We rent stone-carving machines to monument and worktop shops, usually for some months at a time, and the users are not gentle with them. We need a CNC router for wet carving of marble and granite, with a rotary axis for columns.

1. Volume is 150 machines a year. Works cost is to be at most 7,500 US dollars, without control cabinet and chiller.
2. Working travel: 1,300 mm across, 2,500 mm along, 300 mm up and down.
3. The table carries 1,000 kg of stone, spread over it. Slabs are rolled in by hand from the front, no higher than 450 mm. Our clamps use M8 T-bolts.
4. Round work: 200 mm diameter, 1,250 mm long. The rotary equipment must come off to free the table.
5. Tools are our ER25 stock, shanks up to 12.7 mm, 1 kg at most. A heavy granite cut pushes 300 N sideways at the collet, in any direction.
6. Rapid moves of 40 m/min along and across; repeat position within 0.1 mm.
7. Supply is 380 V three-phase, 7 kW without the chiller. Our cabinets and chillers stand beside the machine; chiller tubes are 8 mm. A plug must not fit a socket of another voltage.
8. At most 4,200 mm long, 2,650 mm wide, 1,600 mm high and 2,000 kg. Our forklift picks it up from the side.
9. Slurry must stay off the guides. Cutting water is caught, settled and reused, and the machine is hosed down daily.
10. Running into the end of travel at full speed must do no damage. The spindle must not drop when power fails.
11. Wearing drive parts are changed at the customer's with hand tools.
12. The maker is a steel fabricator with a machine shop. It has no foundry, its largest mill reaches 2.1 m in one set-up, and two fitters build each machine.

# The design

**What the work asks**

1. *Loads.* The cases are 300 N sideways at the collet, 10,000 N on the table, and a full-speed run into the stops. With a 12.7 mm tool, a 5.5 kW spindle (2.2 N·m at 24,000 rpm) can push 2.2 / 0.00635 = 346 N, so 300 N is a fair heavy cut. A 7.5 kW spindle would break the 7 kW supply limit.

**Fitting 2,500 mm of travel into 4,200 mm**

2. *The gantry moves and the stone stands still.* A 2,600 mm table that travelled 2,500 mm would need about 5,100 mm of floor.

3. *The gantry rides on tall side walls.* These are 200 x 400 x 6 steel tubes, and they are also the sides of the water trough. The rail seats are at 614.5 mm, the table top at 340 mm. Rails at table height would lie in the slurry and put the beam 480 mm above them instead of 205 mm.

4. *The bed is welded from S235 tube.* A casting needs a foundry, and patterns are hard to repay at 150 a year. Eight 80 x 80 x 4 bearers cross the bed, six of them under the table bars. If one bearer took the whole table load at mid-span, M = 10,000 x 1.6 / 4 = 4,000 N·m, which gives 144 MPa against a yield of 235 MPa.

5. *The table is 26 extruded aluminium strips*, with T-slots for M8 at 100 mm pitch. A damaged strip is replaced alone. Slabs roll in over five wheels whose tops are at 399.5 mm.

**Reaching both the table and a 200 mm column**

6. *The rotary set is clamped on the table.* Its axis is at 512 mm, so the top of full-size work is at 612 mm. The collet nut travels from 362 to 662 mm. A tool standing out 22 to 45 mm therefore reaches the table and, when lifted, clears the column. More Z travel would serve longer tools, but 200 mm more would lift the 1,441 mm hood past 1,600 mm.

7. *A 40:1 worm box turns the 200 mm chuck.* The cut needs 300 x 0.1 = 30 N·m and the drive is rated at 60 N·m. The tailstock slides on two supported round rails. Its slide is notched at the nose, because its top lies exactly 100 mm under the axis.

**Holding the tool still**

8. *The beam is a closed 150 x 250 x 8 tube.* Over the 1,740 mm between rails, 300 N bends it 300 x 1740³ / (48 x 210,000 x 22.5 x 10⁶) = 0.007 mm. Twist adds about as much at the lowered collet. The beam is not the soft place.

9. *The slide is.* The collet hangs 474 mm below the middle of the Z blocks, which are 172 mm apart. A fore-and-aft 300 N puts (300 x 474 / 172 + 150) / 2 = about 490 N on each lower block. That is light for size 20 rails, but the slide bends. A rib of 14 x 24 mm behind each edge of the 22 mm plate raises its second moment from 186,000 to 529,000 mm⁴.

**Speed at a rental price**

10. *Rack and pinion drive X and Y.* A 32 mm ball screw 2.9 m long whips near 500 rpm, while 40 m/min at 10 mm lead asks for 4,000 rpm.

11. *Steppers without encoders turn the pinions through 3:1 belts.* Servos would be surer, but the cost aim speaks against them. At cutting feeds 4 N·m gives 4 x 3 / 0.015 = 800 N, or about 760 N after losses, against the 300 N cut. Y has one drive on each side. At 40 m/min the motor turns at 1,273 rpm, where about a third of its torque is left.

12. *All three rack drives are the same unit.* It swings on a shoulder screw, and a spring keeps the pinion in mesh as the teeth wear. Four screws release it from its mount.

13. *Z has a 25 x 5 ball screw and a 2 N·m power-off brake.* The slide and spindle, about 38 kg, turn the screw back with 373 x 0.005 / 2π = 0.3 N·m.

14. *Polyurethane buffers end the X, Y and Z travels.* At 40 m/min about 317 kg of gantry carries 70 J. Two buffers of 440 N/mm take that in 13 mm, or about 15 mm with the motors still pushing.

**Keeping slurry, oil and current apart**

15. *Water runs to a two-chamber tank behind the table.* A gap between two weirs leads it into the left chamber. It clears over a baffle into the right one, where the pump stands. Each chamber has its own drain.

16. *Pleated bellows cover the X and Y rails and racks.* Hook-and-loop tape holds their ends, so they peel off. A rubber apron hangs 70 mm below the slide, which at the top of its travel would otherwise bare the lowest 65 mm of the Z rails. The apron ends 23 mm above the collet nut and gives way if it meets stone. Metering distributors oil the blocks, racks and ball nut.

17. *Thirteen keyed sockets sit in a closed box on the left wall.* Spindle, motor and 24 V sockets have different threads. The plugs on the motors themselves share the 24 V sockets' M16 thread, but have four pins against two or three. The lines to the head go on through two drag chains. The chiller's 8 mm unions sit below the box, and the earth conductor is screwed on separately.

**Making it**

- Bed and beam: sawn tube and laser-cut plate, welded. Rail seats, table bars and beam feet are milled afterwards, because welding pulls them out of true.
- The bed is longer than the mill's reach, so each rail pad is in two lengths of 1,834 mm and the bed is moved along between set-ups. The right rail lies against a milled shoulder; the left has 0.5 mm of room and is set parallel to it.
- Covers: 2 mm DC01, laser-cut, folded and powder-coated.
- Carriage, slide, bearing blocks and spindle clamp: 6061 aluminium, milled from plate or block, which needs drilling jigs but no moulds.
- Racks: C45 bar with the teeth cut in, left soft for cost and oiled by felts. The pinion teeth are hardened.
- Bought: rails, ball screw, spindle, motors, belts, worm box, chuck, tailstock, bellows, apron, chains and pump.

**Putting it together**

1. Weld, mill and paint the bed; fit feet, pump, rails, racks, buffers and table.
2. Screw on the saddles, set the beam on them, square it, then ream and dowel its ends.
3. Fit the X rails, chains and carriage, then the Z rails, ball screw, slide and spindle.
4. Drop in the three drives and the rotary set, all built on the bench so that two fitters can work apart.
5. Fit cables, oil tubes, bellows and covers; level the machine and cut a wet test piece.

For drive service, take off the cover or hood, unplug the motor and lift the unit out.

For transport, take one screw out of each yellow strap, swing the strap over and drive the screw into the right saddle or the underside of the carriage.

**Check against the brief**

The model does not yet have the means of lowering a slab, stronger loading wheels, lifting points on the rotary set, seals or splash plates at the openings of the gantry's covers, or covers for the tailstock's rails.

- Cost and volume: not costed. Welded tube, steppers, soft racks and three equal drives serve the aim. Before release the works cost has to be summed from quotes and held against 7,500 dollars, and the fitters' hours against 150 machines a year.
- Travel 1,300 x 2,500 x 300 mm: met.
- Table load: met, with 144 MPa in the worst bearer. Loading height: met, 399.5 mm, and what the small wheels can carry is to be tested. A 1,000 kg slab balanced on the five puts 200 kg on each, more than plastic 75 x 25 castors are usually rated for, so stronger ones must take their place. Letting a slab down the last 60 mm to the table: missed. A falling edge can crush hands, so before release the machine must get a means of lowering 1,000 kg under control, with no hands beneath. Its lifting points, their load and their room in the table have to be worked out. M8 T-bolts: met for 19 mm heads, in slots 21 mm wide under an 11 mm neck; the head size of the buyer's own bolts is to be asked.
- Round work: size met, with up to 1,448 mm between jaw tips and centre. A solid marble column of 200 x 1,250 mm weighs about 106 kg, and carrying it is to be tested. A 45 mm tool clears 200 mm work by only 5 mm, and a blank of full diameter needs a spigot or bore for the jaws. The set unclamps from the table, but its 90 kg are too much to lift out by hand. It has no lifting points yet; these, and a hoist's way to them past the gantry, have to be worked out.
- ER25, 12.7 mm: met. Side load: drives and beam carry it; stiffness at the collet is to be tested.
- 40 m/min and 0.1 mm repeat: to be tested. Without encoders a lost step goes unseen until homing. If the test shows any, the motors need encoders.
- 380 V: met. 7 kW: to be measured, since 5.5 kW at the shaft leaves 1.5 kW for losses and axes. If that is too little, the inverter must be set to a lower limit.
- Chiller tubes and plugs: met.
- Size: met, 3,745 x 2,370 x 1,441 mm over caps, covers and hood.
- Mass: met. The specified net mass is 1,643 kg, which is my sum of the pieces, and the first machine is weighed.
- Forklift: met for access, with 200 mm clear under the walls between the legs, and 190 mm of width and 80 mm of height for each fork inside its guides. By my sum the bed's 1,235 kg lie 1,780 mm from the front, the rotary set's 90 kg at 775 mm and the gantry's 318 kg at 805 mm, so the centre of gravity is at (1235 x 1780 + 90 x 775 + 318 x 805) / 1643 = about 1,535 mm. Four fork guides under the walls, at 1,135 and 1,935 mm, stand evenly about it. The gantry and the head can both roll when the power is off, and a gantry loose at the rear would shift the centre by 318 x 2460 / 1643 = 476 mm, past the middle of the rear fork. So one strap locks the gantry to the right wall and another the head to the beam. Balance is to be tried at the first lift. The forks must reach both walls, which takes about 2,100 mm, and carry 1,643 kg about 1,100 mm from their heel; whether the buyer's truck can is to be asked before that lift.
- Slurry off the guides: missed at the tailstock, whose round rails lie open. They must be wiped and oiled, and before release they must get covers that leave room for the stone. The tailstock's slide leaves only 15 mm of rail at either end, so where such covers fold up has to be worked out. To be tested elsewhere.
- Daily hosing: met on trough and table, still open on the gantry. Louvres would let the jet in on the gantry's motors, so its covers are plain and all motors are sealed to IP65, which costs more. The covers are open below and where the beam enters, so the jet must be kept from there. Rough users can't be relied on for that, and both openings must get seals or splash plates. Whether the motors stay cool is to be tested.
- Water reuse: to be tested. The trough floor is level, so sludge must be hosed to the tank.
- End stops: calculated, to be tested. Power failure: met, the brake holds over six times the load.
- Drive service with hand tools: met for motors, belts and pinions. Changing a 2.9 m Y rack under the gantry, or the Z ball screw behind the slide, is to be tried.
- Shop limits: met, but the rail seats and the Y racks cross a set-up joint, so straightness and tooth pitch there must be measured on every machine.

design.py (build123d, millimetres) builds the pieces and their assembly, and ends with product, the parts list, where each made piece names the folder of its shop programs. Its other words: bodies: what moves as one, the first standing still; joins: how the copies of a body hold; joints: a tree, each at 0 in the pose drawn; stops: copies that meet at the end of a range; couples: gears, screws, belts and cables; cables: drawn only; order: each copy with the way it comes from, and how far; show: about six seconds of the product at work; slings: cloth or cord fast to two bodies; carries: the load of its use; yearly: how many are made in a year; spec: the ratings, loads, sizes and flows of such a product; drives: what moves each axis; tools: tool points with their payload; tolerances: datums, sizes and fits that matter, by piece. Part 1 of 6:

FILE: design.py
"""Four-axis stone CNC router, 1300 x 2500 x 300, with a rotary set on its table."""

import math
from collections import namedtuple
from functools import cache

from build123d import *


UP, DOWN, RIGHT, LEFT, REAR, FRONT = (0, 0, 1), (0, 0, -1), (1, 0, 0), (-1, 0, 0), (0, 1, 0), (0, -1, 0)
SIDES = (1, -1)  # right, left
ON_BASE = (Align.CENTER, Align.CENTER, Align.MIN)
UNDER = (Align.CENTER, Align.CENTER, Align.MAX)
Room = namedtuple("Room", "at size")  # a piece's middle in the machine, and its length, depth and height
Screws = namedtuple("Screws", "standard d length places sunk", defaults=[0])  # places lie under the heads


def room(x, y, z, at=Location()):
    return Room(at * Pos(*(sum(ends) / 2 for ends in (x, y, z))), tuple(abs(b - a) for a, b in (x, y, z)))


def both(half, middle=0):
    return (middle - half, middle + half)


def span(ends):
    return ends[1] - ends[0]


def row(middle, pitch, count):
    return [middle + (k - (count - 1) / 2) * pitch for k in range(count)]


def facing(way, points, at=Location()):
    return [at * Location(Plane(origin=point, z_dir=way)) for point in points]


def frame(origin, x_dir, z_dir):
    return Location(Plane(origin=origin, x_dir=x_dir, z_dir=z_dir))


def sideways(s, point):
    """Faces right or left, with its y up."""
    return frame(point, (0, s, 0), (s, 0, 0))


def within(frames, places):
    return [at * place for at in frames for place in places]


def polar(radius, angles):
    return [(radius * math.cos(math.radians(a)), radius * math.sin(math.radians(a))) for a in angles]


# ---------------------------------------------------------------- standard sizes
CAP, BUTTON, SUNK = "ISO4762", "ISO7380", "ISO10642"
PITCH = {4: 0.7, 5: 0.8, 6: 1, 8: 1.25, 10: 1.5, 12: 1.75, 20: 2.5}
CLEARANCE = {4: 4.5, 5: 5.5, 6: 6.6, 8: 9, 10: 11}
COUNTERBORE = {5: 9.5, 6: 11, 8: 14, 10: 17.5}
CAP_HEAD = {5: 8.5, 6: 10, 8: 13, 10: 16}
BUTTON_HEAD = {5: (9.5, 2.75), 6: (10.5, 3.3)}
SUNK_HEAD = 2.24  # times the thread
HEX_KEY = {5: 4, 6: 5, 8: 6, 10: 8}
DRILL_POINT = 118
LEAD_IN, EDGE = 0.5, 0.3
SHEET, SHEET_R = 2, 2  # covers: thickness and inner bend radius
Rail = namedtuple("Rail", "width height waist hole head sink top gap block_w block_l body_l along across thread deep")
RAIL_25 = Rail(23, 22, 16.6, 7, 11, 9, 40, 5.5, 48, 84, 58, 35, 35, 6, 8)
RAIL_20 = Rail(20, 17.5, 14.6, 6, 9.5, 8.5, 30, 4.6, 44, 77.5, 50.5, 36, 32, 5, 6)
RAIL_PITCH = 60
MOTOR_W, MOTOR_HOLES, MOTOR_PILOT, MOTOR_SHAFT_D, MOTOR_SHAFT_L = 86, 69.6, 73, 14, 37  # NEMA 34
MOTOR_FLANGE, MOTOR_REAR, MOTOR_LONG, MOTOR_SHORT = 9, 20, 118, 80
MOTOR_SOCKET_D, MOTOR_SOCKET_L, PLUG_GRIP, PLUG_L = 16, 12, 8, 22  # keyed screw plugs, M16 x 1 on motors and M12 x 1 on switches and brake
BRAKE_D, BRAKE_L = 76, 38
KEY_W, KEY_L, KEY_DEEP = 5, 25, 3  # DIN 6885 A
MOTOR_KEY_Z = 23
SWITCH_D, SWITCH_L, SWITCH_GAP, Z_SWITCH_GAP = 12, 100, 2, 1  # inductive, M12 x 1, long barrel; they reach 3.2 to steel and 1.3 to the aluminium slide
OIL_THREAD, OIL_STUD, OIL_PORT_DROP, ELBOW_H, ELBOW_REACH = 6, 5, 7, 6, 13  # a guide block's port lies in one end cap, under its top face

GANTRY_Y, HEAD_X = 500, -55
Y_TRAVEL, X_TRAVEL, Z_TRAVEL = 2500, 1300, 300
Y_RANGE = (-365, Y_TRAVEL - 365)  # the working range; the rear limit dog lies 320 beyond it
X_RANGE = both(X_TRAVEL / 2, -HEAD_X)
Z_RANGE = (75 - Z_TRAVEL, 75)  # a bit that stands 22 to 45 out of the collet both reaches the table and clears the chuck
Y_TO_BUFFERS, X_TO_BUFFERS, Z_TO_BUFFERS = (-376, 2460), X_TRAVEL / 2 + 3, 2
TAIL_RANGE, QUILL_RANGE = (0, 1420), (-15, 20)

# ---------------------------------------------------------------- bed
BED_W, BED_L, BED_Z = 2000, 3680, 200
Tube = namedtuple("Tube", "w h wall r")
WALL_TUBE = WALL_W, WALL_H, WALL_T, _ = Tube(200, 400, 6, 10)
WALL_X, TROUGH_X = (BED_W - WALL_W) / 2, BED_W / 2 - WALL_W
END_T, END_TOP, HAND_HOLE_D, HAND_HOLE_Z = 6, 688, 120, 450  # the lines in the walls are drawn in through hand holes under the caps
# Rail and rack seats, table bars and the beam's feet are milled after welding. The right Y rail lies against its shoulder, and the left one is set parallel to it.
# Each rail pad is in two lengths, which the mill's table takes
PAD_T, SEAT_DEEP, RAIL_FLOAT = 18, 3.5, {1: 0, -1: 0.5}
PAD_Z = BED_Z + WALL_H + PAD_T
PLUG_WELD_D, PLUG_WELD_X, PLUG_WELD_Y = 9, 830, row(0, 240, 8)  # under the bellows
WALL = {s: room(both(WALL_W / 2, s * WALL_X), (END_T, BED_L - END_T), (BED_Z, BED_Z + WALL_H)) for s in SIDES}
PADS = {s: [room(both(WALL_W / 2, s * WALL_X), ends, (PAD_Z - PAD_T, PAD_Z)) for ends in ((END_T, BED_L / 2), (BED_L / 2, BED_L - END_T))] for s in SIDES}
FRONT_END = room(both(WALL_W / 2, WALL_X), (0, END_T), (BED_Z, PAD_Z))
WALL_END = room(both(WALL_W / 2, WALL_X), (BED_L - END_T, BED_L), (BED_Z, END_TOP))
SILL_TUBE, BEARER_TUBE = Tube(100, 100, 5, 8), Tube(80, 80, 4, 8)
FRONT_LIP_TUBE, REAR_LIP_TUBE, WEIR_BAR = Tube(40, 50, 3, 4), Tube(80, 50, 3, 4), 30
FLOOR_Z, FLOOR_T = BED_Z + SILL_TUBE.h, 3
FLOOR = room(both(TROUGH_X), (SILL_TUBE.w, BED_L - SILL_TUBE.w), (FLOOR_Z - FLOOR_T, FLOOR_Z))
FRONT_LIP_Y, REAR_LIP_Y, WEIR_Y, WEIR_GAP = 105, 3610, 3055, (-130, -70)  # the gap leads into the tank's left chamber, where the sludge settles
WEIR_X = {1: (WEIR_GAP[1], TROUGH_X), -1: (-TROUGH_X, WEIR_GAP[0])}
BAR_Y = (220, *row(1520, 550, 5))  # table bars, each over a bearer
BEARER_Y = (*BAR_Y, 3085, 3445)
BAR = room(both(660), both(25, BAR_Y[0]), (FLOOR_Z, FLOOR_Z + 15))
TANK_L, TANK_W, TANK_H, TANK_Y, TANK_R, BAFFLE_H = 1050, 256, 180, 3265, 3, 150
TANK_AT = Pos(0, TANK_Y, FLOOR_Z - FLOOR_T - TANK_H)
BAFFLE_AT, BAFFLE_RISER = TANK_AT * Pos(WEIR_GAP[1] - FLOOR_T / 2, 0, 0), 40
PUMP_D, PUMP_H, PUMP_AT = 76, 100, TANK_AT * Pos(120, -70, FLOOR_T)  # in the right chamber, which the clear water reaches over the baffle
PUMP_PORTS = [(-PUMP_D / 2 - 6, y, PUMP_H - drop) for y, drop in ((8, 32), (-8, 32), (0, 14))]
DRAIN_X, DRAIN_D, DRAIN_L, DRAIN_THREAD, DRAIN_PITCH, DRAIN_HOLE = 260, 38, 22, 26.44, 1.814, 28  # G3/4
DRAIN_RING, PLUG_THREAD_L = (27, 32, 2), 16  # DIN 7603 and DIN 910
LEG_Y, LEG_D, LEG_T, LEG_R = (210, 1455, 2695), 205, 5, 5
LEG_NECK_X, LEG_NECK_Z, LEG_TOE_X, LEG_TOE_Z, LEG_GAP = 970, 120, 1035, 40, 3
LEG_END = [(LEG_NECK_X, BED_Z), (LEG_NECK_X, LEG_NECK_Z), (LEG_TOE_X, LEG_TOE_Z), (LEG_TOE_X, LEG_GAP)]
ARCH_X, ARCH_Z = 905, 110
SPANNER_NOTCH = [(ARCH_X, 36), (1000, 36), (1000, 62), (960, ARCH_Z)]  # in each leg's rear plate, for the levelling screw and its nut
SOLE = room((ARCH_X + 5, LEG_TOE_X - LEG_T), both(LEG_D / 2 - LEG_T, LEG_Y[0] + LEG_D / 2), (12, 32))
JACK_X, JACK_D, JACK_L, JACK_PAD_D, JACK_PAD_T = 965, 20, 70, 60, 7  # levelling screws
LIFT_Y, LIFT_L, LIFT_W, LIFT_H, LIFT_T = (1135, 1935), 180, 200, 85, 5  # fork guides, evenly about the centre of gravity when the gantry is locked
CAP_PLAY, CAP_TOP, CAP_BEVEL = 0.3, 694, 20
CAP_W = WALL_W + 2 * (CAP_PLAY + SHEET)
FRONT_CAP_Y, FRONT_CAP_BOTTOM, REAR_CAP_Y, REAR_CAP_BOTTOM = (-57, 80), 301, (3590, 3688), 355
CORNER_GAP = 0.5
WHEEL_D, WHEEL_W, WHEEL_RIM, WHEEL_AXLE_Z, WHEEL_Y, WHEEL_PITCH, WHEELS = 75, 25, 52, 62, 42, 305, 5
FORK_L, FORK_W, FORK_T, FORK_GAP, FORK_NECK, AXLE_D = 74, 52, 2.5, 29, 26, 8
CASTORS = [Pos(x, WHEEL_Y, FLOOR_Z) for x in row(0, WHEEL_PITCH, WHEELS)]
DOG_L, DOG_W, DOG_H, DOG_Z = 65, 35, 18, 577
DOGS = [Pos(s * (BED_W + DOG_L) / 2, y, DOG_Z) * Rot(0, 0, 90 - 90 * s) for s, y in ((1, 165), (1, 3025), (-1, 165))]

# table: strips with half a T-slot for M8 at each edge
TABLE_Z, STRIP_W, STRIP_H, STRIPS = 340, 100, 25, 13
STRIP_Y, SHORT_STRIP_Y = (300, 2745), (145, 297)
SLOT_NECK, SLOT_W, SLOT_LIP, STRIP_FOOT, STRIP_SKIN, STRIP_GAP = 11, 21, 6, 5, 3, 0.4
STRIP_EDGE = [((STRIP_W - STRIP_GAP) / 2, 0), ((STRIP_W - STRIP_GAP) / 2, STRIP_FOOT), ((STRIP_W - SLOT_W) / 2, STRIP_FOOT),
              ((STRIP_W - SLOT_W) / 2, STRIP_H - SLOT_LIP), ((STRIP_W - SLOT_NECK) / 2, STRIP_H - SLOT_LIP), ((STRIP_W - SLOT_NECK) / 2, STRIP_H)]
STRIP_OUTLINE = STRIP_EDGE + [(-x, z) for x, z in STRIP_EDGE[::-1]]
CHAMBER_W = (STRIP_W - SLOT_W - 4 * STRIP_SKIN) / 3
STRIP_CHAMBERS = [[(x + a * CHAMBER_W / 2, z) for a, z in ((-1, STRIP_SKIN), (1, STRIP_SKIN), (1, STRIP_H - STRIP_SKIN - 1), (-1, STRIP_H - STRIP_SKIN - 1))]
                  for x in row(0, CHAMBER_W + STRIP_SKIN, 3)]

# ---------------------------------------------------------------- rack and belt drive, the same on Y left, Y right and X
MODULE, PINION_TEETH, Y_RACK_TEETH, X_RACK_TEETH, BACKLASH, PRESSURE_ANGLE = 1.5, 20, 625, 375, 0.08, 20
TOOTH_PITCH, PINION_R = math.pi * MODULE, MODULE * PINION_TEETH / 2
RACK_W, RACK_H, RACK_HOLE_BACK, TEETH_A_SCREW = 22, 22, 11.5, 25
BELT_PITCH, BELT_W, BELT_TEETH, SMALL_TEETH, LARGE_TEETH, BELT_CENTRES = 5, 25, 90, 20, 60, 120.78  # HTD 5M
BELT_BACK, BELT_LAND, GROOVE_DEPTH, GROOVE_W = 1.17, 0.57, 2.16, 3.2
BELT_TOOTH = [(0.55, 1.9), (1.1, 1.45), (1.45, 0)]
PULLEY_HUB, PULLEY_FLANGE, PULLEY_L, BELT_Z, SMALL_HUB_D, LARGE_HUB_D = 8, 1.5, 38, 47, 26, 40
MOUNT_T = 25  # saddle and top plate; heights in the drive count from their top face, x from the pinion away from the rack
PIVOT_T, PIVOT_HOLE_D, PIVOT_SLOT_D = 15, 10.05, 13
SHOULDER_D, SHOULDER_L, SHOULDER_THREAD_L, SHIM_D, SHIM_T = 10, 16, 13, 16, 0.9  # ISO 7379; the shims leave the plate 0.1 of play
PIVOT_OUTLINE = [(-52, -67), (-25, -67), (-25, -104), (25, -104), (54, -67), (54, 67), (25, 104), (-25, 104), (-25, 67), (-52, 67)]
PIVOT_XY, KEEPER_XY, SPRING_Y = (-10, -88), (10, 88), 92
HOUSING_D, HOUSING_Z, HOUSING_COLLAR_D, HOUSING_LIP_D, HOUSING_PLAY, HOUSING_HOLE_D = 46, (-40, 22), 70, 29, 0.04, 52
Bearing = namedtuple("Bearing", "bore outside width inner_d")
BEARING_6202, BEARING_6004 = Bearing(15, 35, 11, 21.4), Bearing(20, 42, 12, 27)
BEARING_Z, BEARING_PRESS = (-35, 7), 0.02  # seats N7; a lip and a circlip locate the rings
CLIP_35 = (37, 1.5, 1.6)  # DIN 472: groove diameter, ring thickness, groove width
CLIP_Z = BEARING_Z[0] - CLIP_35[2]
SHAFT_D, SHAFT_TOP, SPACER_D, SPACER_PLAY, PINION_Z, SHAFT_KEY_Z = 15, 61, 20, 0.1, (-62, -43), 38
LARGE_PULLEY_Z = BELT_Z - (PULLEY_L + PULLEY_HUB) / 2
SMALL_PULLEY_Z = BELT_Z + (PULLEY_L + PULLEY_HUB) / 2
END_WASHER_D, END_WASHER_T = 22, 2
POSTS, POST_D, POST_H = [(x, y) for x in both(42) for y in both(55)], 16, 53
MOTOR_PLATE_Z, MOTOR_PLATE_T, BELT_TAKE_UP, SHAFT_WINDOW_D = PIVOT_T + POST_H, 10, 6, 30
MOTOR_PLATE_OUTLINE = [(-58, -67), (58, -67), (74, -48), (168, -48), (168, 48), (74, 48), (58, 67), (-58, 67)]
SPRING_BLOCK = room((-48, -28), both(18, SPRING_Y), (0, PIVOT_T))
SPRING_D, SPRING_WIRE, SPRING_COILS, SPRING_FITTED, SPRING_FREE, SPRING_X = 13, 2.5, 6, 30, 34.5, -48
WASHER_6 = (6.4, 12, 1.6)
DRIVE_MOTOR = Location(Plane(origin=(BELT_CENTRES, 0, MOTOR_PLATE_Z + MOTOR_PLATE_T), x_dir=RIGHT, z_dir=DOWN))

# ---------------------------------------------------------------- Y axis, under the bellows
Y_RAIL_X, Y_RAIL_Y, Y_RAIL_L, Y_BLOCK_Y = 870, 1780, 3360, (GANTRY_Y + 60, GANTRY_Y + 415)
Y_PITCH_X, Y_PINION_Y, Y_RACK_AHEAD = 935.5, GANTRY_Y + 125, 90  # rack teeth ahead of the pinion
SEAT_Z = PAD_Z - SEAT_DEEP
Y_SEAT_W = {s: BED_W / 2 - Y_RAIL_X + RAIL_25.width / 2 + RAIL_FLOAT[s] for s in SIDES}
Y_RAILS = [Pos(s * Y_RAIL_X, Y_RAIL_Y, SEAT_Z) * Rot(0, 0, 90) for s in SIDES]
Y_BLOCKS = [Pos(s * Y_RAIL_X, y, SEAT_Z) * Rot(0, 0, turn) for s in SIDES for y, turn in zip(Y_BLOCK_Y, (90, -90))]
Y_RACKS = [Pos(s * Y_PITCH_X, Y_PINION_Y + (Y_RACK_TEETH / 2 - Y_RACK_AHEAD) * TOOTH_PITCH, SEAT_Z) * Rot(0, 0, -90 * s) for s in SIDES]
# A buffer gives 440 N a millimetre. At full speed, with the motors still pushing, the gantry presses its two in by 15 and the head its one by 13.
STOP_L, STOP_W, STOP_H, STOP_SINK, BUFFER_D, BUFFER_H, BUFFER_THREAD, BUFFER_STUD = 64, 30, 32, 11, 30, 40, 8, 12
# A pleat closes to 2.4; its cloth and stiffener are drawn as one skin of 2
Y_BELLOWS_W, Y_BELLOWS_Z, Y_PLEAT, FABRIC, FRONT_PLEATS, REAR_PLEATS, FRAME_T = 198, (PAD_Z + 2, 686), 26, 2, 60, 74, 5
Y_FRAME = room(both(Y_BELLOWS_W / 2, WALL_X), (BED_L - END_T - FRAME_T, BED_L - END_T), Y_BELLOWS_Z)
FRONT_FRAME_T, FRONT_FRAME_Y, FRONT_FRAME_Z = 3, -33, (572, SEAT_Z)  # cranked forward, so that the bellows folds up inside the cap

# ---------------------------------------------------------------- gantry
SADDLE_X, SADDLE_Y = (806, 1010), (GANTRY_Y + 12, GANTRY_Y + 467)  # under the covers
SADDLE_Z = SEAT_Z + RAIL_25.top + MOUNT_T
SADDLE = {s: room([s * x for x in SADDLE_X], SADDLE_Y, (SADDLE_Z - MOUNT_T, SADDLE_Z)) for s in SIDES}
SADDLE_MID_Z = SADDLE_Z - MOUNT_T / 2
SADDLE_END_T, SADDLE_END_GAP, SADDLE_END_NOTCH, UPSTAND_X, UPSTAND_Z = 10, 3, (86, 22), (840, 1020), 732
Y_STOP_X, Y_STOP_Y = 955, [y + to - s * (SADDLE_END_T + BUFFER_H) for y, to, s in zip(SADDLE_Y, Y_TO_BUFFERS, SIDES)]
Y_STOPS = [Pos(s * Y_STOP_X, y, SEAT_Z) * Rot(0, 0, turn) for s in SIDES for y, turn in zip(Y_STOP_Y, (90, -90))]
SKIRT = room((SADDLE_X[0] - 3, SADDLE_X[0]), SADDLE_Y, (PAD_Z + SADDLE_END_GAP, SADDLE_Z))
FLAG_Y, FLAG_T, FLAG_THREAD_L, FLAG_BORE = GANTRY_Y + 55, 25, 20, 16
Y_SWITCH_Z = DOG_Z + DOG_H / 2 + SWITCH_GAP
FLAG_Z = Y_SWITCH_Z + 6
FLAG = room((SADDLE_X[1], SADDLE_X[1] + FLAG_T), both(22, FLAG_Y), (FLAG_Z, SADDLE_Z))
GUARD_T, GUARD_Z, GUARD_LEG_W, GUARD_X, GUARD_L = 3, 707, 86, (28, 171), 242  # under each Y belt
GUARDS = [Pos(s * SADDLE_X[1], Y_PINION_Y, GUARD_Z) * Rot(0, 0, 90 - 90 * s) for s in SIDES]
BEAM_TUBE, BEAM_L, BEAM_Y, FOOT_T = Tube(150, 250, 8, 16), 1900, GANTRY_Y + 400, 15
BEAM_Z = SADDLE_Z + FOOT_T + BEAM_TUBE.h / 2
BEAM_FRONT, BEAM_REAR = both(BEAM_TUBE.w / 2, BEAM_Y)
BEAM_TOP = BEAM_Z + BEAM_TUBE.h / 2
BEAM_AT = Pos(0, BEAM_Y, BEAM_Z)
BEAM_END_T, BEAM_END_HOLE = 6, 80
FOOT_AT = {s: Pos(s * WALL_X, BEAM_Y, SADDLE_Z + FOOT_T / 2) for s in SIDES}
FOOT_OUTLINE = [(-38, -70), (0, -70), (0, -135), (110, -135), (110, 66), (-38, 66)]
FOOT_SCREW_XY = [(922, BEAM_Y - 112), (988, BEAM_Y - 112), (988, BEAM_Y - 30), (988, BEAM_Y + 45)]
DOWEL_XY, DOWEL_D, DOWEL_L = (955, BEAM_Y - 112), 8, 32  # one at each end of the beam, reamed through foot and saddle together once the gantry is square
X_RAIL_L, X_RAIL_Z, X_PAD_T, X_LEDGE = 1620, both(90, BEAM_Z), 10, 3  # rails, rack and buffers lie behind the bellows
X_RAIL_Y = BEAM_FRONT - X_PAD_T
X_PAD = room(both(X_RAIL_L / 2 + 20), (X_RAIL_Y - X_LEDGE, BEAM_FRONT), both(20, X_RAIL_Z[0]))
X_RAILS = [Pos(0, X_RAIL_Y, z) * Rot(90, 0, 0) for z in X_RAIL_Z]
X_PITCH_Y, X_RACK_Z, X_RACK_LEFT = BEAM_Y - 4.5, BEAM_TOP + 12, 176  # rack teeth left of the pinion
X_RACK_PAD = room(both(885), both(15, X_PITCH_Y - RACK_HOLE_BACK), (BEAM_TOP, X_RACK_Z))
X_RACK = Pos(HEAD_X + (X_RACK_TEETH / 2 - X_RACK_LEFT) * TOOTH_PITCH, X_PITCH_Y, X_RACK_Z)
X_BELLOWS_Y, X_BELLOWS_Z, X_PLEAT, X_PLEATS = (BEAM_FRONT - 52, BEAM_REAR - 3), (684, 1005), 22, 38
BULKHEAD_X, BULKHEAD_T = 890, 4
X_BELLOWS_LIP = BEAM_FRONT - 1  # it hooks under the lower rail's pad
RUNNER_Y, RUNNER_T, RUNNER_H, RUNNER_TOP = (803, 862), 4, 30, X_BELLOWS_Z[1] - X_PLEAT - FABRIC  # the pleats ride on two runners, clear of the rack
RUNNER = room(both(BULKHEAD_X - BULKHEAD_T / 2), both(RUNNER_T / 2, RUNNER_Y[0]), (RUNNER_TOP - RUNNER_H, RUNNER_TOP))
COVER_X, COVER_Z, COVER_L, COVER_H, COVER_STEP, COVER_CHAMFER = (835, 1185), 709, 477, 361, (189, 187), 28
COVER_TAB, COVER_INNER_L = (187, 21), 262
COVER_OUTLINE = [(COVER_L, 0), (COVER_L, COVER_H - COVER_CHAMFER), (COVER_L - COVER_CHAMFER, COVER_H), (COVER_STEP[0] + COVER_CHAMFER, COVER_H),
                 (COVER_STEP[0], COVER_H - COVER_CHAMFER), COVER_STEP, (COVER_CHAMFER, COVER_STEP[1]), (0, COVER_STEP[1] - COVER_CHAMFER), (0, 0)]

# ---------------------------------------------------------------- head; x counts from the spindle's axis
HEAD = Pos(HEAD_X, 0, 0)
CARRIAGE_W, CARRIAGE_T, CARRIAGE_Z = 230, 35, (685, 1305)
CARRIAGE_BACK = X_RAIL_Y - RAIL_20.top
CARRIAGE_FRONT = CARRIAGE_BACK - CARRIAGE_T
CARRIAGE = room(both(CARRIAGE_W / 2), (CARRIAGE_FRONT, CARRIAGE_BACK), CARRIAGE_Z, HEAD)
CHANNEL_W, CHANNEL_DEEP, CHANNEL_Z, CHANNEL_R = 76, 23, 720, 12
CHANNEL_Y = CARRIAGE_FRONT + CHANNEL_DEEP
X_BLOCKS = [HEAD * Pos(x, X_RAIL_Y, z) * Rot(90, 0, turn) for z in X_RAIL_Z for x, turn in zip(both(75), (0, 180))]
TOP_Z = X_RACK_Z + RAIL_25.top + MOUNT_T
TOP_MID_Z = TOP_Z - MOUNT_T / 2
HOOD_W, HOOD_Y, HOOD_Z, HOOD_SKIRT_Z = 248, (698, 1156), (650, 1441), X_BELLOWS_Z[1] + 3
HOOD_SEAM_Y, HOOD_LAP_Y, HOOD_OPENING, HOOD_SLOPE, HOOD_STRIP = 788, 762, (222, 1284), (96, 103), (150, X_BELLOWS_Z[0] - 1, 990)
HOOD_BACK_W, HOOD_BACK_TOP = HOOD_W - 4 * SHEET, HOOD_Z[1] - SHEET - CORNER_GAP
HOOD_AT = HEAD * Pos(0, HOOD_Y[0], HOOD_SKIRT_Z)
HOOD_BACK_OUTLINE = [(HOOD_Y[1], TOP_Z - MOUNT_T), (HOOD_Y[1], HOOD_BACK_TOP - HOOD_SLOPE[1]), (HOOD_Y[1] - HOOD_SLOPE[0], HOOD_BACK_TOP), (HOOD_LAP_Y, HOOD_BACK_TOP)]
TOP_PLATE = room(both(CARRIAGE_W / 2), (CARRIAGE_BACK, HOOD_Y[1] - SHEET), (TOP_Z - MOUNT_T, TOP_Z), HEAD)
CHEEK_T = (HOOD_BACK_W - CARRIAGE_W) / 2
CHEEK_FOOT = [(752, 682), (X_BELLOWS_LIP, 682), (X_BELLOWS_LIP, 706), (796, 706), (796, RUNNER_TOP + 3), (929, RUNNER_TOP + 3), (929, 948), (975, 948), (975, TOP_Z)]
CHEEK_TOP = {1: [(800, CARRIAGE_Z[1]), (752, CARRIAGE_Z[1])], -1: [(920, 1380), (752, 1380)]}  # the left one holds the conduit's gland
STRIKER = room(both(CARRIAGE_W / 2), (936, 966), (TOP_Z - MOUNT_T - 48, TOP_Z - MOUNT_T), HEAD)  # backs the cheeks where they meet the buffers
X_STOP_X, X_STOP_Y = X_TO_BUFFERS + HOOD_BACK_W / 2 + BUFFER_H, BEAM_Y + 44
X_STOPS = [Pos(s * X_STOP_X, X_STOP_Y, BEAM_TOP) * Rot(0, 0, 90 + 90 * s) for s in SIDES]
X_SWITCH_XY, X_DOG_X = (95, BEAM_Y - 50), X_TRAVEL / 2 + 8  # one switch reads a dog at each end
Z_RAIL_X, Z_RAIL_Z, Z_RAIL_L, Z_BLOCK_Z = 68, 990, 600, (975, 1147)
STANDING = Location(Plane(origin=(0, 0, 0), x_dir=UP, z_dir=FRONT))
Z_RAILS = [HEAD * Pos(x, CARRIAGE_FRONT, Z_RAIL_Z) * STANDING for x in both(Z_RAIL_X)]
Z_BLOCKS = [HEAD * Pos(x, CARRIAGE_FRONT, z) * STANDING for x in both(Z_RAIL_X) for z in Z_BLOCK_Z]
SLIDE_BACK, SLIDE_T, SLIDE_Z = CARRIAGE_FRONT - RAIL_20.top, 22, (680, 1200)
SLIDE_FRONT = SLIDE_BACK - SLIDE_T
RIB_W, RIB_H = 14, 24  # behind each edge of the slide
SLIDE = room(both(105), (SLIDE_FRONT, SLIDE_BACK + RIB_H), SLIDE_Z, HEAD)
APRON_T, APRON_GRIP = 3, 20  # a rubber apron covers the Z rails' lower ends when the slide is up; a strip of the same thickness clamps it
APRON = room(both(105), (SLIDE_FRONT - APRON_T, SLIDE_FRONT), (CARRIAGE_Z[0] - Z_RANGE[1], SLIDE_Z[0] + APRON_GRIP), HEAD)
APRON_STRIP = room(both(105), (SLIDE_FRONT - 2 * APRON_T, SLIDE_FRONT - APRON_T), (SLIDE_Z[0], SLIDE_Z[0] + APRON_GRIP), HEAD)
SCREW_D, SCREW_LEAD, SCREW_Y, SCREW_Z = 25, 5, CARRIAGE_FRONT - 4, (782, 1194)  # ball screw, between its shoulders
JOURNAL_L, JOURNAL_THREAD_L, DRIVE_END_D, DRIVE_END_L, FLOAT_END_L = 53, 15, 17, 25, 16
NUT_D, NUT_L, NUT_FLANGE_D, NUT_FLANGE_T, NUT_FLATS, NUT_Z = 40, 51, 62, 10, 48, 1040
NUT_HOLES = polar(25.5, (0, 45, 135, 180, 225, 315))
SCREW_AT = HEAD * Pos(0, SCREW_Y, 0)
NUT_HOUSING = room(both(36), (SLIDE_BACK, CHANNEL_Y - 2), (NUT_Z, NUT_Z + 40), HEAD)
BLOCK_RELIEF, BLOCK_LIP_D, BLOCK_NECK_D, STOP_RING_D, STOP_RING_H = 2, 36, 28, 40, 15  # a buffer ring on each bearing block stops the ball nut
STOP_RING_Z = (NUT_Z - NUT_FLANGE_T + Z_RANGE[0] - Z_TO_BUFFERS - STOP_RING_H, NUT_Z - NUT_FLANGE_T + NUT_L + Z_RANGE[1] + Z_TO_BUFFERS)
THRUST_TOP, THRUST_GAP, THRUST_CAP_T = SCREW_Z[1] + 2 * BEARING_6004.width, 0.3, 5  # the cap bears on the outer rings, not on the block
UPPER_BLOCK = room(both(37), (SLIDE_BACK + 1, CHANNEL_Y), (STOP_RING_Z[1] + STOP_RING_H, THRUST_TOP - THRUST_GAP), HEAD)
THRUST_CAP = room(both(28), both(25, SCREW_Y), (THRUST_TOP, THRUST_TOP + THRUST_CAP_T), HEAD)
LOWER_BLOCK = room(both(37), (SLIDE_BACK + 1, CHANNEL_Y), (STOP_RING_Z[0] - 36, STOP_RING_Z[0]), HEAD)
TAIL_FLOAT = 1  # the lower bearing's outer ring slides in its H7 seat, so that only the upper pair locates the screw
BLOCK_SCREW_X = both(29.5)
SCREW_SPACER_D, LOCK_NUT_D, LOCK_NUT_T = 26, 32, 9.6
SCREW_SPACER_Z = (THRUST_TOP, SCREW_Z[1] + JOURNAL_L - JOURNAL_THREAD_L + 3)
COUPLING_D, COUPLING_Z, COUPLING_SCREW_L = 40, (1249, 1305), 12
Z_MOTOR_PLATE_T = 12
Z_MOTOR_Z = CARRIAGE_Z[1] + Z_MOTOR_PLATE_T
Z_MOTOR_PLATE = room(both(CARRIAGE_W / 2), (HOOD_Y[0] + SHEET + 1, 796), (CARRIAGE_Z[1], Z_MOTOR_Z), HEAD)
Z_MOTOR = frame((HEAD_X, SCREW_Y, Z_MOTOR_Z), RIGHT, DOWN)
Z_SWITCH_Y = SLIDE_BACK + RIB_H + Z_SWITCH_GAP
Z_SWITCH = HEAD * Location(Plane(origin=((SLIDE.size[0] - RIB_W) / 2, Z_SWITCH_Y, SLIDE_Z[1] + Z_RANGE[1]), z_dir=REAR))
Z_BELLOWS_W, Z_BELLOWS_DEEP, Z_PLEATS = 228, 18, 11
SPINDLE_D, SPINDLE_Y, SPINDLE_Z = 125, 620, 587  # heights on the spindle count from its collet nut
SPINDLE_AT = HEAD * Pos(0, SPINDLE_Y, SPINDLE_Z)
SPINDLE_NOSE_D, SPINDLE_LEVELS = 84, (48, 62, 113, 388, 413)  # nose cap, housing, end of the taper, rear cap, top
SPINDLE_SOCKET, SPINDLE_UNIONS, SPINDLE_SOCKET_TOP, SPINDLE_UNION_TOP = (0, -12), [(-42, 10), (42, 10)], 470, 440
BEARING_6204 = Bearing(20, 47, 14, 28)
BEARING_7008, BEARING_7005 = Bearing(40, 68, 15, 48), Bearing(25, 47, 12, 31)
SPINDLE_BEARING_Z, STATOR_Z, STATOR_D, ROTOR_D, JACKET_D = (62, 372), (190, 330), 106, 60, (111, 118)  # inside the spindle
JACKET_PORTS = both(sum(JACKET_D) / 4)
COLLET_THREAD, COLLET_NUT_D, COLLET_NUT_H, TOOL_D = 32, 42, 22, 12.7  # ER25, M32 x 1.5
CLAMP_Z, CLAMP_H, CLAMP_W, CLAMP_FOOT_W, CLAMP_FOOT_T, CLAMP_GAP, CLAMP_RING_D, CLAMP_EAR, CLAMP_FILLET = 845, 96, 170, 210, 16, 2, 144, 30, 12
CLAMP_AT, CLAMP_FOOT_X = HEAD * Pos(0, SPINDLE_Y, CLAMP_Z), both(96)
VALVE_Y, VALVE_W, VALVE_H, VALVE_STUD = 655, 20, 48, 12
VALVES = [HEAD * Pos(s * CLAMP_W / 2, VALVE_Y, CLAMP_Z - 8) * Rot(0, 0, 90 - 90 * s) for s in SIDES]
HOSE_D, HOSE_BORE, HOSE_LINK, NOZZLE_L = 16, 6, 14, 50
HOSE_WAYS = {1: [(10, 0, -24), (28, 7, -80), (41, 10, -145), (41, 2, -195), (27, -10, -226)],
             -1: [(10, 0, -24), (12, 12, -62), (28, 40, -100), (41, 56, -150), (36, 58, -192), (12, 55, -218)]}
BRACKET_W, BRACKET_T, BRACKET_Z, BRACKET_TOP, SHELF_Z = 64, 3, 1080, 1192, 1138
BRACKET_OUTLINE = [(0, 0), (0, BRACKET_TOP - BRACKET_Z), (-44, BRACKET_TOP - BRACKET_Z), (-44, SHELF_Z - BRACKET_Z), (-112, SHELF_Z - BRACKET_Z)]
BRACKET_AT = HEAD * Pos(0, SLIDE_FRONT, BRACKET_Z)
CONDUIT_D, CONDUIT_BORE, GLAND_THREAD, GLAND_L, GLAND_NUT_T, HOOD_GLAND_YZ = 36, 30, 40, 28, 6, (880, 1340)
CONDUIT_GLANDS = facing(UP, [(0, SPINDLE_Y, SHELF_Z)], HEAD) + facing(LEFT, [(-HOOD_BACK_W / 2, *HOOD_GLAND_YZ)], HEAD)
GLAND_SLOT_W = 56  # the hood slides off to the rear and leaves the conduit in place
# Transport locks: in use each strap lies on its pad. For transport it swings on one screw, and the other goes into the right saddle or the carriage
TIE_L, TIE_W, TIE_T, TIE_PAD_T, TIE_X, TIE_ACROSS, TIE_REACH = 230, 30, 8, 10, both(100), 107, 17
TIE_ALONG = TIE_X[0] + math.sqrt(span(TIE_X) ** 2 - TIE_ACROSS ** 2)
TIES = [frame((BED_W / 2, GANTRY_Y + 336, SADDLE_MID_Z - TIE_ACROSS), REAR, RIGHT),
        frame((HEAD_X + 6, CARRIAGE.at.position.Y + TIE_ACROSS, BEAM_Z - BEAM_TUBE.h / 2), RIGHT, DOWN)]
TIE_THREADS = within(TIES, [Pos(TIE_ALONG, TIE_ACROSS, TIE_PAD_T)])
DRIVES = [Pos(s * (Y_PITCH_X + PINION_R), Y_PINION_Y, SADDLE_Z) * Rot(0, 0, 90 - 90 * s) for s in SIDES] + [HEAD * Pos(0, X_PITCH_Y + PINION_R, TOP_Z) * Rot(0, 0, 90)]

# ---------------------------------------------------------------- oil: a distributor on each saddle, on the carriage and on the slide
OILER_SIZE, OILER_OUTLETS, OILER_OUTLET_L, OILER_SCREW_X = (70, 16, 16), (-10, 0, 10, -29, 29), 8, both(20)
OILER_Y, SADDLE_OILER_Y, CARRIAGE_OILER_XZ = SLIDE_FRONT - 22, GANTRY_Y + 290, (-65, 1110)
SLIDE_OILER = HEAD * Pos(0, OILER_Y, BRACKET_TOP)
SADDLE_OILERS = [sideways(s, (s * SADDLE_X[1], SADDLE_OILER_Y, SADDLE_MID_Z)) for s in SIDES]
CARRIAGE_OILER = HEAD * frame((CARRIAGE_OILER_XZ[0], CARRIAGE_BACK, CARRIAGE_OILER_XZ[1]), LEFT, REAR)
NIPPLE_HOLE_D, NIPPLE_HOLE = 18, HEAD * sideways(-1, (-CARRIAGE_W / 2, CARRIAGE_BACK + OILER_SIZE[2] / 2, CARRIAGE_OILER_XZ[1]))  # for the oil gun
OIL_WAY_D, OIL_WAY_Y, OIL_HOLE_D = 18, CARRIAGE_BACK + 13, 9.5  # through the top plate and the slide


def oil_port(rail):
    return (rail.block_l / 2, 0, rail.top - OIL_PORT_DROP)


def elbows(rail, blocks, ways):
    """On each block's port, with the outlet toward its way."""
    return [frame((at * Pos(*oil_port(rail))).position, way, Plane(at).x_dir) for at, way in zip(blocks, ways)]


Y_ELBOWS, X_ELBOWS, Z_ELBOWS = elbows(RAIL_25, Y_BLOCKS, [RIGHT, RIGHT, LEFT, LEFT]), elbows(RAIL_20, X_BLOCKS, 4 * [UP]), elbows(RAIL_20, Z_BLOCKS, 4 * [FRONT])
OIL_HOLES = [(x, z + RAIL_20.block_l / 2 + ELBOW_H) for x in both(Z_RAIL_X) for z in Z_BLOCK_Z] + [(0, NUT_Z - NUT_FLANGE_T / 2)]
NUT_OIL_PORT, NUT_UNION_L = (0, -NUT_FLATS / 2, -NUT_FLANGE_T / 2), 26
RACK_OILER_L, RACK_OILER_OFF = RAIL_25.top - RACK_H - 0.5, 50  # its felt drips on the teeth, so far from the pinion
RACK_OILERS = [frame((s * Y_PITCH_X, Y_PINION_Y + RACK_OILER_OFF, SADDLE_Z - MOUNT_T), REAR, DOWN) for s in SIDES] + [HEAD * frame((-RACK_OILER_OFF, X_PITCH_Y, TOP_Z - MOUNT_T), FRONT, DOWN)]

# ---------------------------------------------------------------- cable ways but for the X chain
CHAIN_W, CHAIN_H, CHAIN_R, CHAIN_LINK, CHAIN_SIDE, CHAIN_BAR, CHAIN_END, CHAIN_PAD, CHAIN_FOOT = 76, 40, 85, 50, 5, 4, 40, 8, 6
Y_CHAIN_X, Y_CHAIN_Z, Y_CHAIN_Y = -1055, 355, (2140, 2390, GANTRY_Y + 600)  # fixed end, bend, moving end; it reaches both buffers
X_CHAIN_Y, X_CHAIN_X = BEAM_REAR + 48, (0, 640, HEAD_X + 40)
X_CHAIN_Z = TOP_Z - MOUNT_T - CHAIN_PAD - CHAIN_H / 2 - 2 * CHAIN_R
CABLE_WINDOW = room((-100, 26), both(37, X_CHAIN_Y), (TOP_Z - MOUNT_T, TOP_Z), HEAD)
Y_CHAIN_AT = Pos(Y_CHAIN_X, Y_CHAIN_Y[1], Y_CHAIN_Z) * Rot(0, 0, 90)
X_CHAIN_AT = Pos(X_CHAIN_X[1], X_CHAIN_Y, X_CHAIN_Z)
TRAY_W, TRAY_BACK, TRAY_LIP, Y_TRAY_L, Y_TRAY_Y, X_TRAY_X, X_TRAY_BACK_END = 100, 62, 25, 1464, (650, 2116), (-790, 1100), 820
Y_TRAYS = [Pos(-BED_W / 2, y, Y_CHAIN_Z - CHAIN_H / 2 - SHEET) * Rot(0, 0, 90) for y in Y_TRAY_Y]
TRAY_HOLE_D = 5.8  # ISO 273 coarse, for the long row of screws
X_TRAY_AT = Pos(X_TRAY_X[0], BEAM_REAR, X_CHAIN_Z - CHAIN_H / 2 - SHEET)
Lane = namedtuple("Lane", "across above d")  # a line's place in the chains
CABLE_LANES = {"y right": Lane(11, -7, 8), "y left": Lane(21, -7, 8), "x": Lane(0, -7, 8), "z": Lane(-11, -7, 8), "spindle": Lane(-24, -7, 11), "brake": Lane(7, 7, 5),
               "z home": Lane(13, 7, 4), "x home": Lane(18, 7, 4), "y right home": Lane(23, 7, 4), "y left home": Lane(28, 7, 4)}
LANES = CABLE_LANES | {"chiller in": Lane(-28, 7, 8), "chiller out": Lane(-19, 7, 8), "right nozzle": Lane(-10, 7, 8), "left nozzle": Lane(-1, 7, 8), "bond": Lane(29, -7, 5)}
ENTRY_LANES = CABLE_LANES | {"pump": Lane(-10, 7, 6)}
COMB_L = 12  # each end of a chain grips its lines
GRIP_L, GRIP_THREAD_L = 20, 7
GRIP_AT = Pos(Y_CHAIN_X, Y_TRAY_Y[0] + GRIP_L / 2, Y_CHAIN_Z) * Rot(0, 0, 90)
ARM_T, ARM_W, ARM_Y, ARM_RISE = 5, 86, (GANTRY_Y + 385, GANTRY_Y + 465), 50
ARM_Z = Y_CHAIN_Z + 2 * CHAIN_R + CHAIN_H / 2 + CHAIN_PAD
ARM_AT = Pos(-SADDLE_X[1], Y_CHAIN_Y[2], ARM_Z)
BOX_W, BOX_H, BOX_DEEP, BOX_FLANGE, BOX_Y, BOX_Z = 110, 302, 180, 20, 290, 264  # a pan that the wall closes
BOX_AT = Pos(-BED_W / 2, BOX_Y, BOX_Z)
INNER, OUTER = both(-23, -BOX_W / 2)  # its two columns of sockets
SOCKET_ROWS = (33, 73, *row(185, 36, 5))
PANEL = {name: BOX_AT * frame((x, 0, SOCKET_ROWS[k]), RIGHT, FRONT) for name, (x, k) in {
    "y right": (INNER, 0), "a": (OUTER, 0), "spindle": (-BOX_W / 2, 1), "y left": (INNER, 2), "z": (OUTER, 2), "x": (INNER, 3), "brake": (OUTER, 3),
    "y left home": (INNER, 4), "pump": (OUTER, 4), "y right home": (INNER, 5), "z home": (OUTER, 5), "a home": (INNER, 6), "x home": (OUTER, 6)}.items()}
SOCKETS = {"Motor socket": ("y right", "y left", "x", "z", "a"), "Spindle socket": ("spindle",), "Output socket": ("brake", "pump"),
           "Signal socket": ("y right home", "y left home", "x home", "z home", "a home")}
SPINDLE_THREAD, POWER_THREAD, SIGNAL_THREAD, SOCKET_L, BACK_SHELL_L, PANEL_NUT_T = 28, 20, 16, 16, 30, 4  # no plug fits a socket of another voltage
ENTRY_SIZE, ENTRY_WINDOW, ENTRY_SCREW_X = (10, 96, 46), (70, 30), both(41.5)
ENTRY_AT = Pos(Y_CHAIN_X, BOX_Y + BOX_DEEP - SHEET - ENTRY_SIZE[0] / 2, Y_CHAIN_Z) * Rot(0, 0, 90)
UNION_BRACKET_H, UNION_BRACKET_FOOT, UNION_BRACKET_AT = 40, 60, Pos(-BED_W / 2, BOX_Y, 235)  # the chiller's water passes below the box
UNIONS = {name: UNION_BRACKET_AT * frame((x, 0, 0), RIGHT, FRONT) for name, x in (("chiller in", OUTER), ("chiller out", INNER))}
LUG_T, LUG_L, EARTH_WASHER = 1, 24, (6.4, 11, 0.7)
EARTHS = {"supply": frame((-BED_W / 2, 190, 240), FRONT, LEFT), "spindle": frame((-BED_W / 2, 420, 430), DOWN, LEFT), "bed": frame((-BED_W / 2, 540, 290), REAR, LEFT),
          "gantry": frame((-770, BEAM_REAR, 880), LEFT, REAR), "beam": frame((-730, BEAM_REAR, 880), RIGHT, REAR), "carriage": HEAD * frame((-85, 1125, TOP_Z), FRONT, UP)}
Gland = namedtuple("Gland", "thread length holes")  # holes are (x, y, d)
MOTOR_GLAND, PUMP_GLAND = Gland(20, 20, [(0, -2.5, 8), (0, 4.5, 4)]), Gland(25, 24, [(-4.5, -2.5, 8), (4.5, -2.5, 8), (0, 5, 6)])
WALL_GLANDS = [sideways(-1, (-BED_W / 2, 410, BOX_Z + SOCKET_ROWS[0])), sideways(1, (-TROUGH_X, 142, FLOOR_Z + 17))]
PUMP_GLANDS = [sideways(-1, (-TANK_L / 2 - FLOOR_T, PUMP_AT.position.Y, 277)), sideways(1, (-TROUGH_X, PUMP_AT.position.Y, 250)), sideways(-1, (-BED_W / 2, 555, 450))]

# ---------------------------------------------------------------- rotary set; x counts from its axis
ROTARY_X, ROTARY_Z, BASE_T = 380, 512, 12
ROTARY = Pos(ROTARY_X, 0, 0)
BASE_Z = TABLE_Z + BASE_T
ROTARY_BASE = room(both(100), (180, 2100), (TABLE_Z, BASE_Z), ROTARY)
WORM_Y, WORM_RATIO, WORM_CENTRES, WORM_BOX_W, WORM_BOX_D, WORM_BOX_Z = 240, 40, 63, 144, 103, (-102, 72)  # size 63
WORM_FEET, WORM_FLANGE_X, WORM_HUB_L, WORM_D, WORM_WHEEL_D = (100, 85), -95, 112, 30, 95
WORM_FOOT_T, WORM_RIM, WORM_POCKET = 10, 8, 17
SEAL_W, LIP_SQUEEZE = 7, 0.5
ALONG_A = Location(Plane(origin=(ROTARY_X, WORM_Y, ROTARY_Z), x_dir=LEFT, z_dir=REAR))  # y is up
A_MOTOR = Location(Plane(origin=(ROTARY_X + WORM_FLANGE_X, WORM_Y, ROTARY_Z - WORM_CENTRES), x_dir=DOWN, z_dir=RIGHT))
PEDESTAL = room(both(WORM_BOX_W / 2), both(WORM_BOX_D / 2, WORM_Y), (BASE_Z, ROTARY_Z + WORM_BOX_Z[0]), ROTARY)
ARBOR_D, ARBOR_PLAY, ARBOR_COLLAR_D, ARBOR_FLANGE_D, ARBOR_PILOT_D, ARBOR_LEVELS = 25, 0.03, 38, 72, 30, (-54, 56, 62, 76, 82)
ARBOR_KEY, ARBOR_KEY_DEEP, ARBOR_KEY_Z, ARBOR_WASHER = (8, 7, 50), 4, 10, (11, 34, 3)
BACKPLATE_T, CHUCK_D, CHUCK_T, CHUCK_RECESS, CHUCK_BORE, CHUCK_HOLES = 22, 200, 78, (165, 4), 65, polar(90, (30, 150, 270))
WORM_FLANGE_R, WORM_FLANGE_DEEP, WORM_RING_D, WORM_LOBE_D, WORM_COVER_R, WORM_MOUNT_D = 47.5, 10, 80, 18, 60, 8.5
A_SWITCH_R, A_SWITCH_ANGLE, A_BRACKET_T, NUT_8 = 90, 22.5, 3, (8, 13, 6.8)  # the switch reads a screw that stands out of the backplate
A_DOG_Z = ARBOR_LEVELS[3] - NUT_8[2]
A_BRACKET_AT, A_SWITCH_XY = ALONG_A * Pos(0, 0, WORM_BOX_D / 2), polar(A_SWITCH_R, [A_SWITCH_ANGLE])[0]
A_BRACKET_OUTLINE = [(30, -28), (56, -28), (98, 22), (98, 48), (70, 48), (30, 28)]
A_SWITCH, = facing(DOWN, [(*A_SWITCH_XY, A_DOG_Z - NUT_8[0] - SWITCH_GAP)], ALONG_A)
CHUCK_Z = ARBOR_LEVELS[3] + BACKPLATE_T
JAW_W, JAW_OUTLINE, JAW_ANGLES = 26, [(22, -14), (94, -14), (94, 10), (72, 10), (72, 20), (50, 20), (50, 31), (22, 31)], (30, 150, 270)
ROUND_RAIL_X, ROUND_RAIL_Y, ROUND_RAIL_L, ROUND_RAIL_PITCH = 65, 1250, 1650, 150  # SBR16
ROUND_RAIL_D, ROUND_RAIL_H, ROUND_RAIL_W, ROUND_RAIL_FOOT, ROUND_BLOCK, ROUND_BLOCK_HOLES = 16, 25, 40, 5, 45, (32, 30)
ROUND_RAILS = [ROTARY * Pos(x, ROUND_RAIL_Y, BASE_Z) for x in both(ROUND_RAIL_X)]
ROUND_BLOCKS = [ROTARY * Pos(x, y, BASE_Z) for x in both(ROUND_RAIL_X) for y in (492, 612)]
TAIL_SLIDE_Y, TAIL_SLIDE_Z = (440, 640), (BASE_Z + ROUND_BLOCK, BASE_Z + ROUND_BLOCK + 15)
TAIL_SLIDE = room(both(90), TAIL_SLIDE_Y, TAIL_SLIDE_Z, ROTARY)
TAIL_NOTCH_W, TAIL_NOTCH_Y = 78, 490  # work of the chuck's full size swings clear of the slide's nose
KNOB_D, KNOB_L, KNOB_THREAD, KNOB_STUD = 32, 16, 8, 20
LEVER_L, LEVER_HUB_D, LEVER_TILT = 80, 20, 20  # knob and lever together hold 1 kN on oiled rails
LOCK_SIZE, LOCK_SLOT_X, LOCK_SLOT_DEEP = (50, 26, 30), (-ROUND_RAIL_D / 2 - 0.05, 11), 20  # the knob presses the rail against the slot's inner face
LOCKS = [ROTARY * Pos(s * ROUND_RAIL_X, y, TAIL_SLIDE_Z[0]) * Rot(0, 0, 90 - 90 * s) for s, y in zip(SIDES, (453, 570))]
LOCK_KNOBS = within(LOCKS, facing(RIGHT, [(ROUND_RAIL_D / 2, 0, ROUND_RAIL_H - ROUND_BLOCK)]))
TAIL_POST_D, TAIL_POST_H, TAIL_PEG_Y = 14, 30, TAIL_SLIDE_Y[1] - 12  # a post under the slide runs between two on the base, far from the jaws
TAIL_POSTS = facing(UP, [(0, y, BASE_Z) for y in (TAIL_PEG_Y - TAIL_POST_D, TAIL_PEG_Y + TAIL_RANGE[1] + TAIL_POST_D)], ROTARY) + facing(DOWN, [(0, TAIL_PEG_Y, TAIL_SLIDE_Z[0])], ROTARY)

TAIL_Y, TAIL_L, TAIL_D, TAIL_FOOT, TAIL_WEB, QUILL_D, HANDWHEEL_D, HANDWHEEL_Z, QUILL_LEAD = 570, 120, 62, (110, 110, 18), 44, 32, 80, 96, 2
TAIL_AT = Location(Plane(origin=(ROTARY_X, TAIL_Y, ROTARY_Z), x_dir=LEFT, z_dir=REAR))
STRAP_L, STRAP_W, STRAP_T, STRAP_SLOT, STRAP_HEEL, STRAP_TOE_X, T_BOLT_L = 125, 32, 8, (36, 88), 111, 91, 80
CLAMPINGS = [(1, 550, y) for y in (380, 900, 2040)] + [(-1, 250, y) for y in (480, 1170, 2040)]  # side, slot, place
STRAPS = [ROTARY * Pos(s * STRAP_TOE_X, y, BASE_Z) * Rot(0, 0, 90 - 90 * s) for s, _, y in CLAMPINGS]

# ---------------------------------------------------------------- screws; each set also makes its holes in the pieces that it joins


def rail_screws(rail, length, frames):
    return within(frames, [Pos(x, 0, rail.height - rail.sink) for x in row(0, RAIL_PITCH, length // RAIL_PITCH)])


def block_screws(rail, grip, frames):
    return within(frames, [Pos(x, y, rail.top + grip) for x in both(rail.along / 2) for y in both(rail.across / 2)])


def rack_screws(teeth, frames):
    return within(frames, [Pos(x, -RACK_HOLE_BACK, RACK_H) for x in row(0, TEETH_A_SCREW * TOOTH_PITCH, teeth // TEETH_A_SCREW)])


def motor_screws(frames):
    return within(frames, facing(DOWN, [(x, y, -MOTOR_FLANGE) for x in both(MOTOR_HOLES / 2) for y in both(MOTOR_HOLES / 2)]))


def each_side(points, way=RIGHT, at=Location()):
    return [place for s in SIDES for place in facing((s * way[0], *way[1:]), [(s * x, y, z) for x, y, z in points], at)]


STOP_SCREW_SPOTS = [Pos(x, 0, STOP_H - STOP_SINK) for x in (-31, -52)]
CAP_OUT, CAP_IN = WALL_X + CAP_W / 2, WALL_X - CAP_W / 2
CHAIN_SCREW_SPOTS = both(20)
SCREWS = {
    "Y rail screw": Screws(CAP, 6, 25, rail_screws(RAIL_25, Y_RAIL_L, Y_RAILS)),
    "Y rack screw": Screws(SUNK, 6, 35, rack_screws(Y_RACK_TEETH, Y_RACKS)),
    "Y stop screw": Screws(CAP, 10, 35, within(Y_STOPS, STOP_SCREW_SPOTS), STOP_SINK),
    "Y frame screw": Screws(BUTTON, 5, 12, each_side([(x, BED_L, 645) for x in both(55, WALL_X)], REAR)),
    "Front frame screw": Screws(BUTTON, 5, 10, each_side([(x, -FRONT_FRAME_T, FRONT_FRAME_Z[0] + 12) for x in both(55, WALL_X)], FRONT)),
    "Dog screw": Screws(CAP, 6, 40, within(DOGS, facing(RIGHT, [(DOG_L / 2 - 31, y, 0) for y in both(8.5)])), 31),
    "Transport screw": Screws(CAP, 8, 16, within(TIES, [Pos(x, 0, TIE_PAD_T + TIE_T) for x in TIE_X])),
    "Front cap screw": Screws(BUTTON, 5, 10, each_side([(CAP_OUT, 64, 565), (CAP_OUT, 64, 330)]) + each_side([(CAP_IN, 64, 531), (CAP_IN, 31, 488)], LEFT)),
    "Rear cap screw": Screws(BUTTON, 5, 10, each_side([(CAP_OUT, 3610, z) for z in (400, 560)]) + each_side([(CAP_IN, 3610, z) for z in (400, 560)], LEFT)),
    "Castor screw": Screws(BUTTON, 5, 10, within(CASTORS, [Pos(x, y, FORK_T) for x in both(16.5) for y in both(29)])),
    "Table screw": Screws(BUTTON, 6, 12, facing(UP, [(x, y, TABLE_Z - STRIP_H + STRIP_FOOT) for y in BAR_Y for x in row(0, STRIP_W, STRIPS + 1)])),
    "Y tray screw": Screws(BUTTON, 5, 10, facing(LEFT, [(-BED_W / 2 - SHEET, y, Y_CHAIN_Z + 25) for start in Y_TRAY_Y for y in row(start + Y_TRAY_L / 2, 650, 3)])),
    "Connector box screw": Screws(BUTTON, 5, 10, facing(LEFT, [(-SHEET, y, z) for y in both((BOX_DEEP + BOX_FLANGE) / 2 + 2, BOX_DEEP / 2) for z in (12, BOX_H - 12)], BOX_AT)),
    "Cable entry screw": Screws(BUTTON, 5, 10, facing(REAR, [(Y_CHAIN_X + x, BOX_Y + BOX_DEEP, Y_CHAIN_Z) for x in ENTRY_SCREW_X])),
    "Union bracket screw": Screws(BUTTON, 5, 10, facing(LEFT, [(-SHEET, y, 0) for y in (-18, 10 - UNION_BRACKET_FOOT)], UNION_BRACKET_AT)),
    "Earth screw": Screws(BUTTON, 6, 10, within(EARTHS.values(), [Pos(0, 0, EARTH_WASHER[2] + LUG_T)])),
    "Y chain fixed screw": Screws(BUTTON, 5, 8, facing(DOWN, [(Y_CHAIN_X + x, Y_CHAIN_Y[0] + CHAIN_END / 2, Y_CHAIN_Z - CHAIN_H / 2 - SHEET) for x in CHAIN_SCREW_SPOTS])),
    "Cable grip screw": Screws(BUTTON, 5, 8, facing(DOWN, [(0, y, -CHAIN_H / 2 - SHEET) for y in CHAIN_SCREW_SPOTS], GRIP_AT)),
    "Saddle screw": Screws(CAP, 6, 25, block_screws(RAIL_25, MOUNT_T - 7, Y_BLOCKS), 7),
    "Saddle end screw": Screws(SUNK, 8, 20, [place for y, way in ((SADDLE_Y[0] - SADDLE_END_T, FRONT), (SADDLE_Y[1] + SADDLE_END_T, REAR))
                                             for place in each_side([(x, y, SADDLE_MID_Z) for x in (*both(30, WALL_X), *both(72, WALL_X))], way)]),
    "Skirt screw": Screws(BUTTON, 5, 10, each_side([(SADDLE_X[0] - SKIRT.size[0], y, SADDLE_MID_Z) for y in row(sum(SADDLE_Y) / 2, 190, 3)], LEFT)),
    "Switch bracket screw": Screws(CAP, 5, 25, each_side([(SADDLE_X[1] + FLAG_T - 9, y, SADDLE_MID_Z) for y in both(14.5, FLAG_Y)]), 9),
    "Belt guard screw": Screws(BUTTON, 5, 10, each_side([(SADDLE_X[1] + GUARD_T, y, SADDLE_MID_Z) for y in both(30, Y_PINION_Y)])),
    "Chain arm screw": Screws(BUTTON, 6, 16, facing(LEFT, [(-SADDLE_X[1] - ARM_T, y, SADDLE_MID_Z) for y in (ARM_Y[0] + 12, ARM_Y[1] - 10)])),
    "Y chain moving screw": Screws(BUTTON, 5, 12, facing(UP, [(Y_CHAIN_X + x, Y_CHAIN_Y[2] + CHAIN_END / 2, ARM_Z + ARM_T) for x in CHAIN_SCREW_SPOTS])),
    "Beam screw": Screws(CAP, 10, 35, each_side([(x, y, SADDLE_Z + FOOT_T) for x, y in FOOT_SCREW_XY], UP)),
    "X rail screw": Screws(CAP, 5, 16, rail_screws(RAIL_20, X_RAIL_L, X_RAILS)),
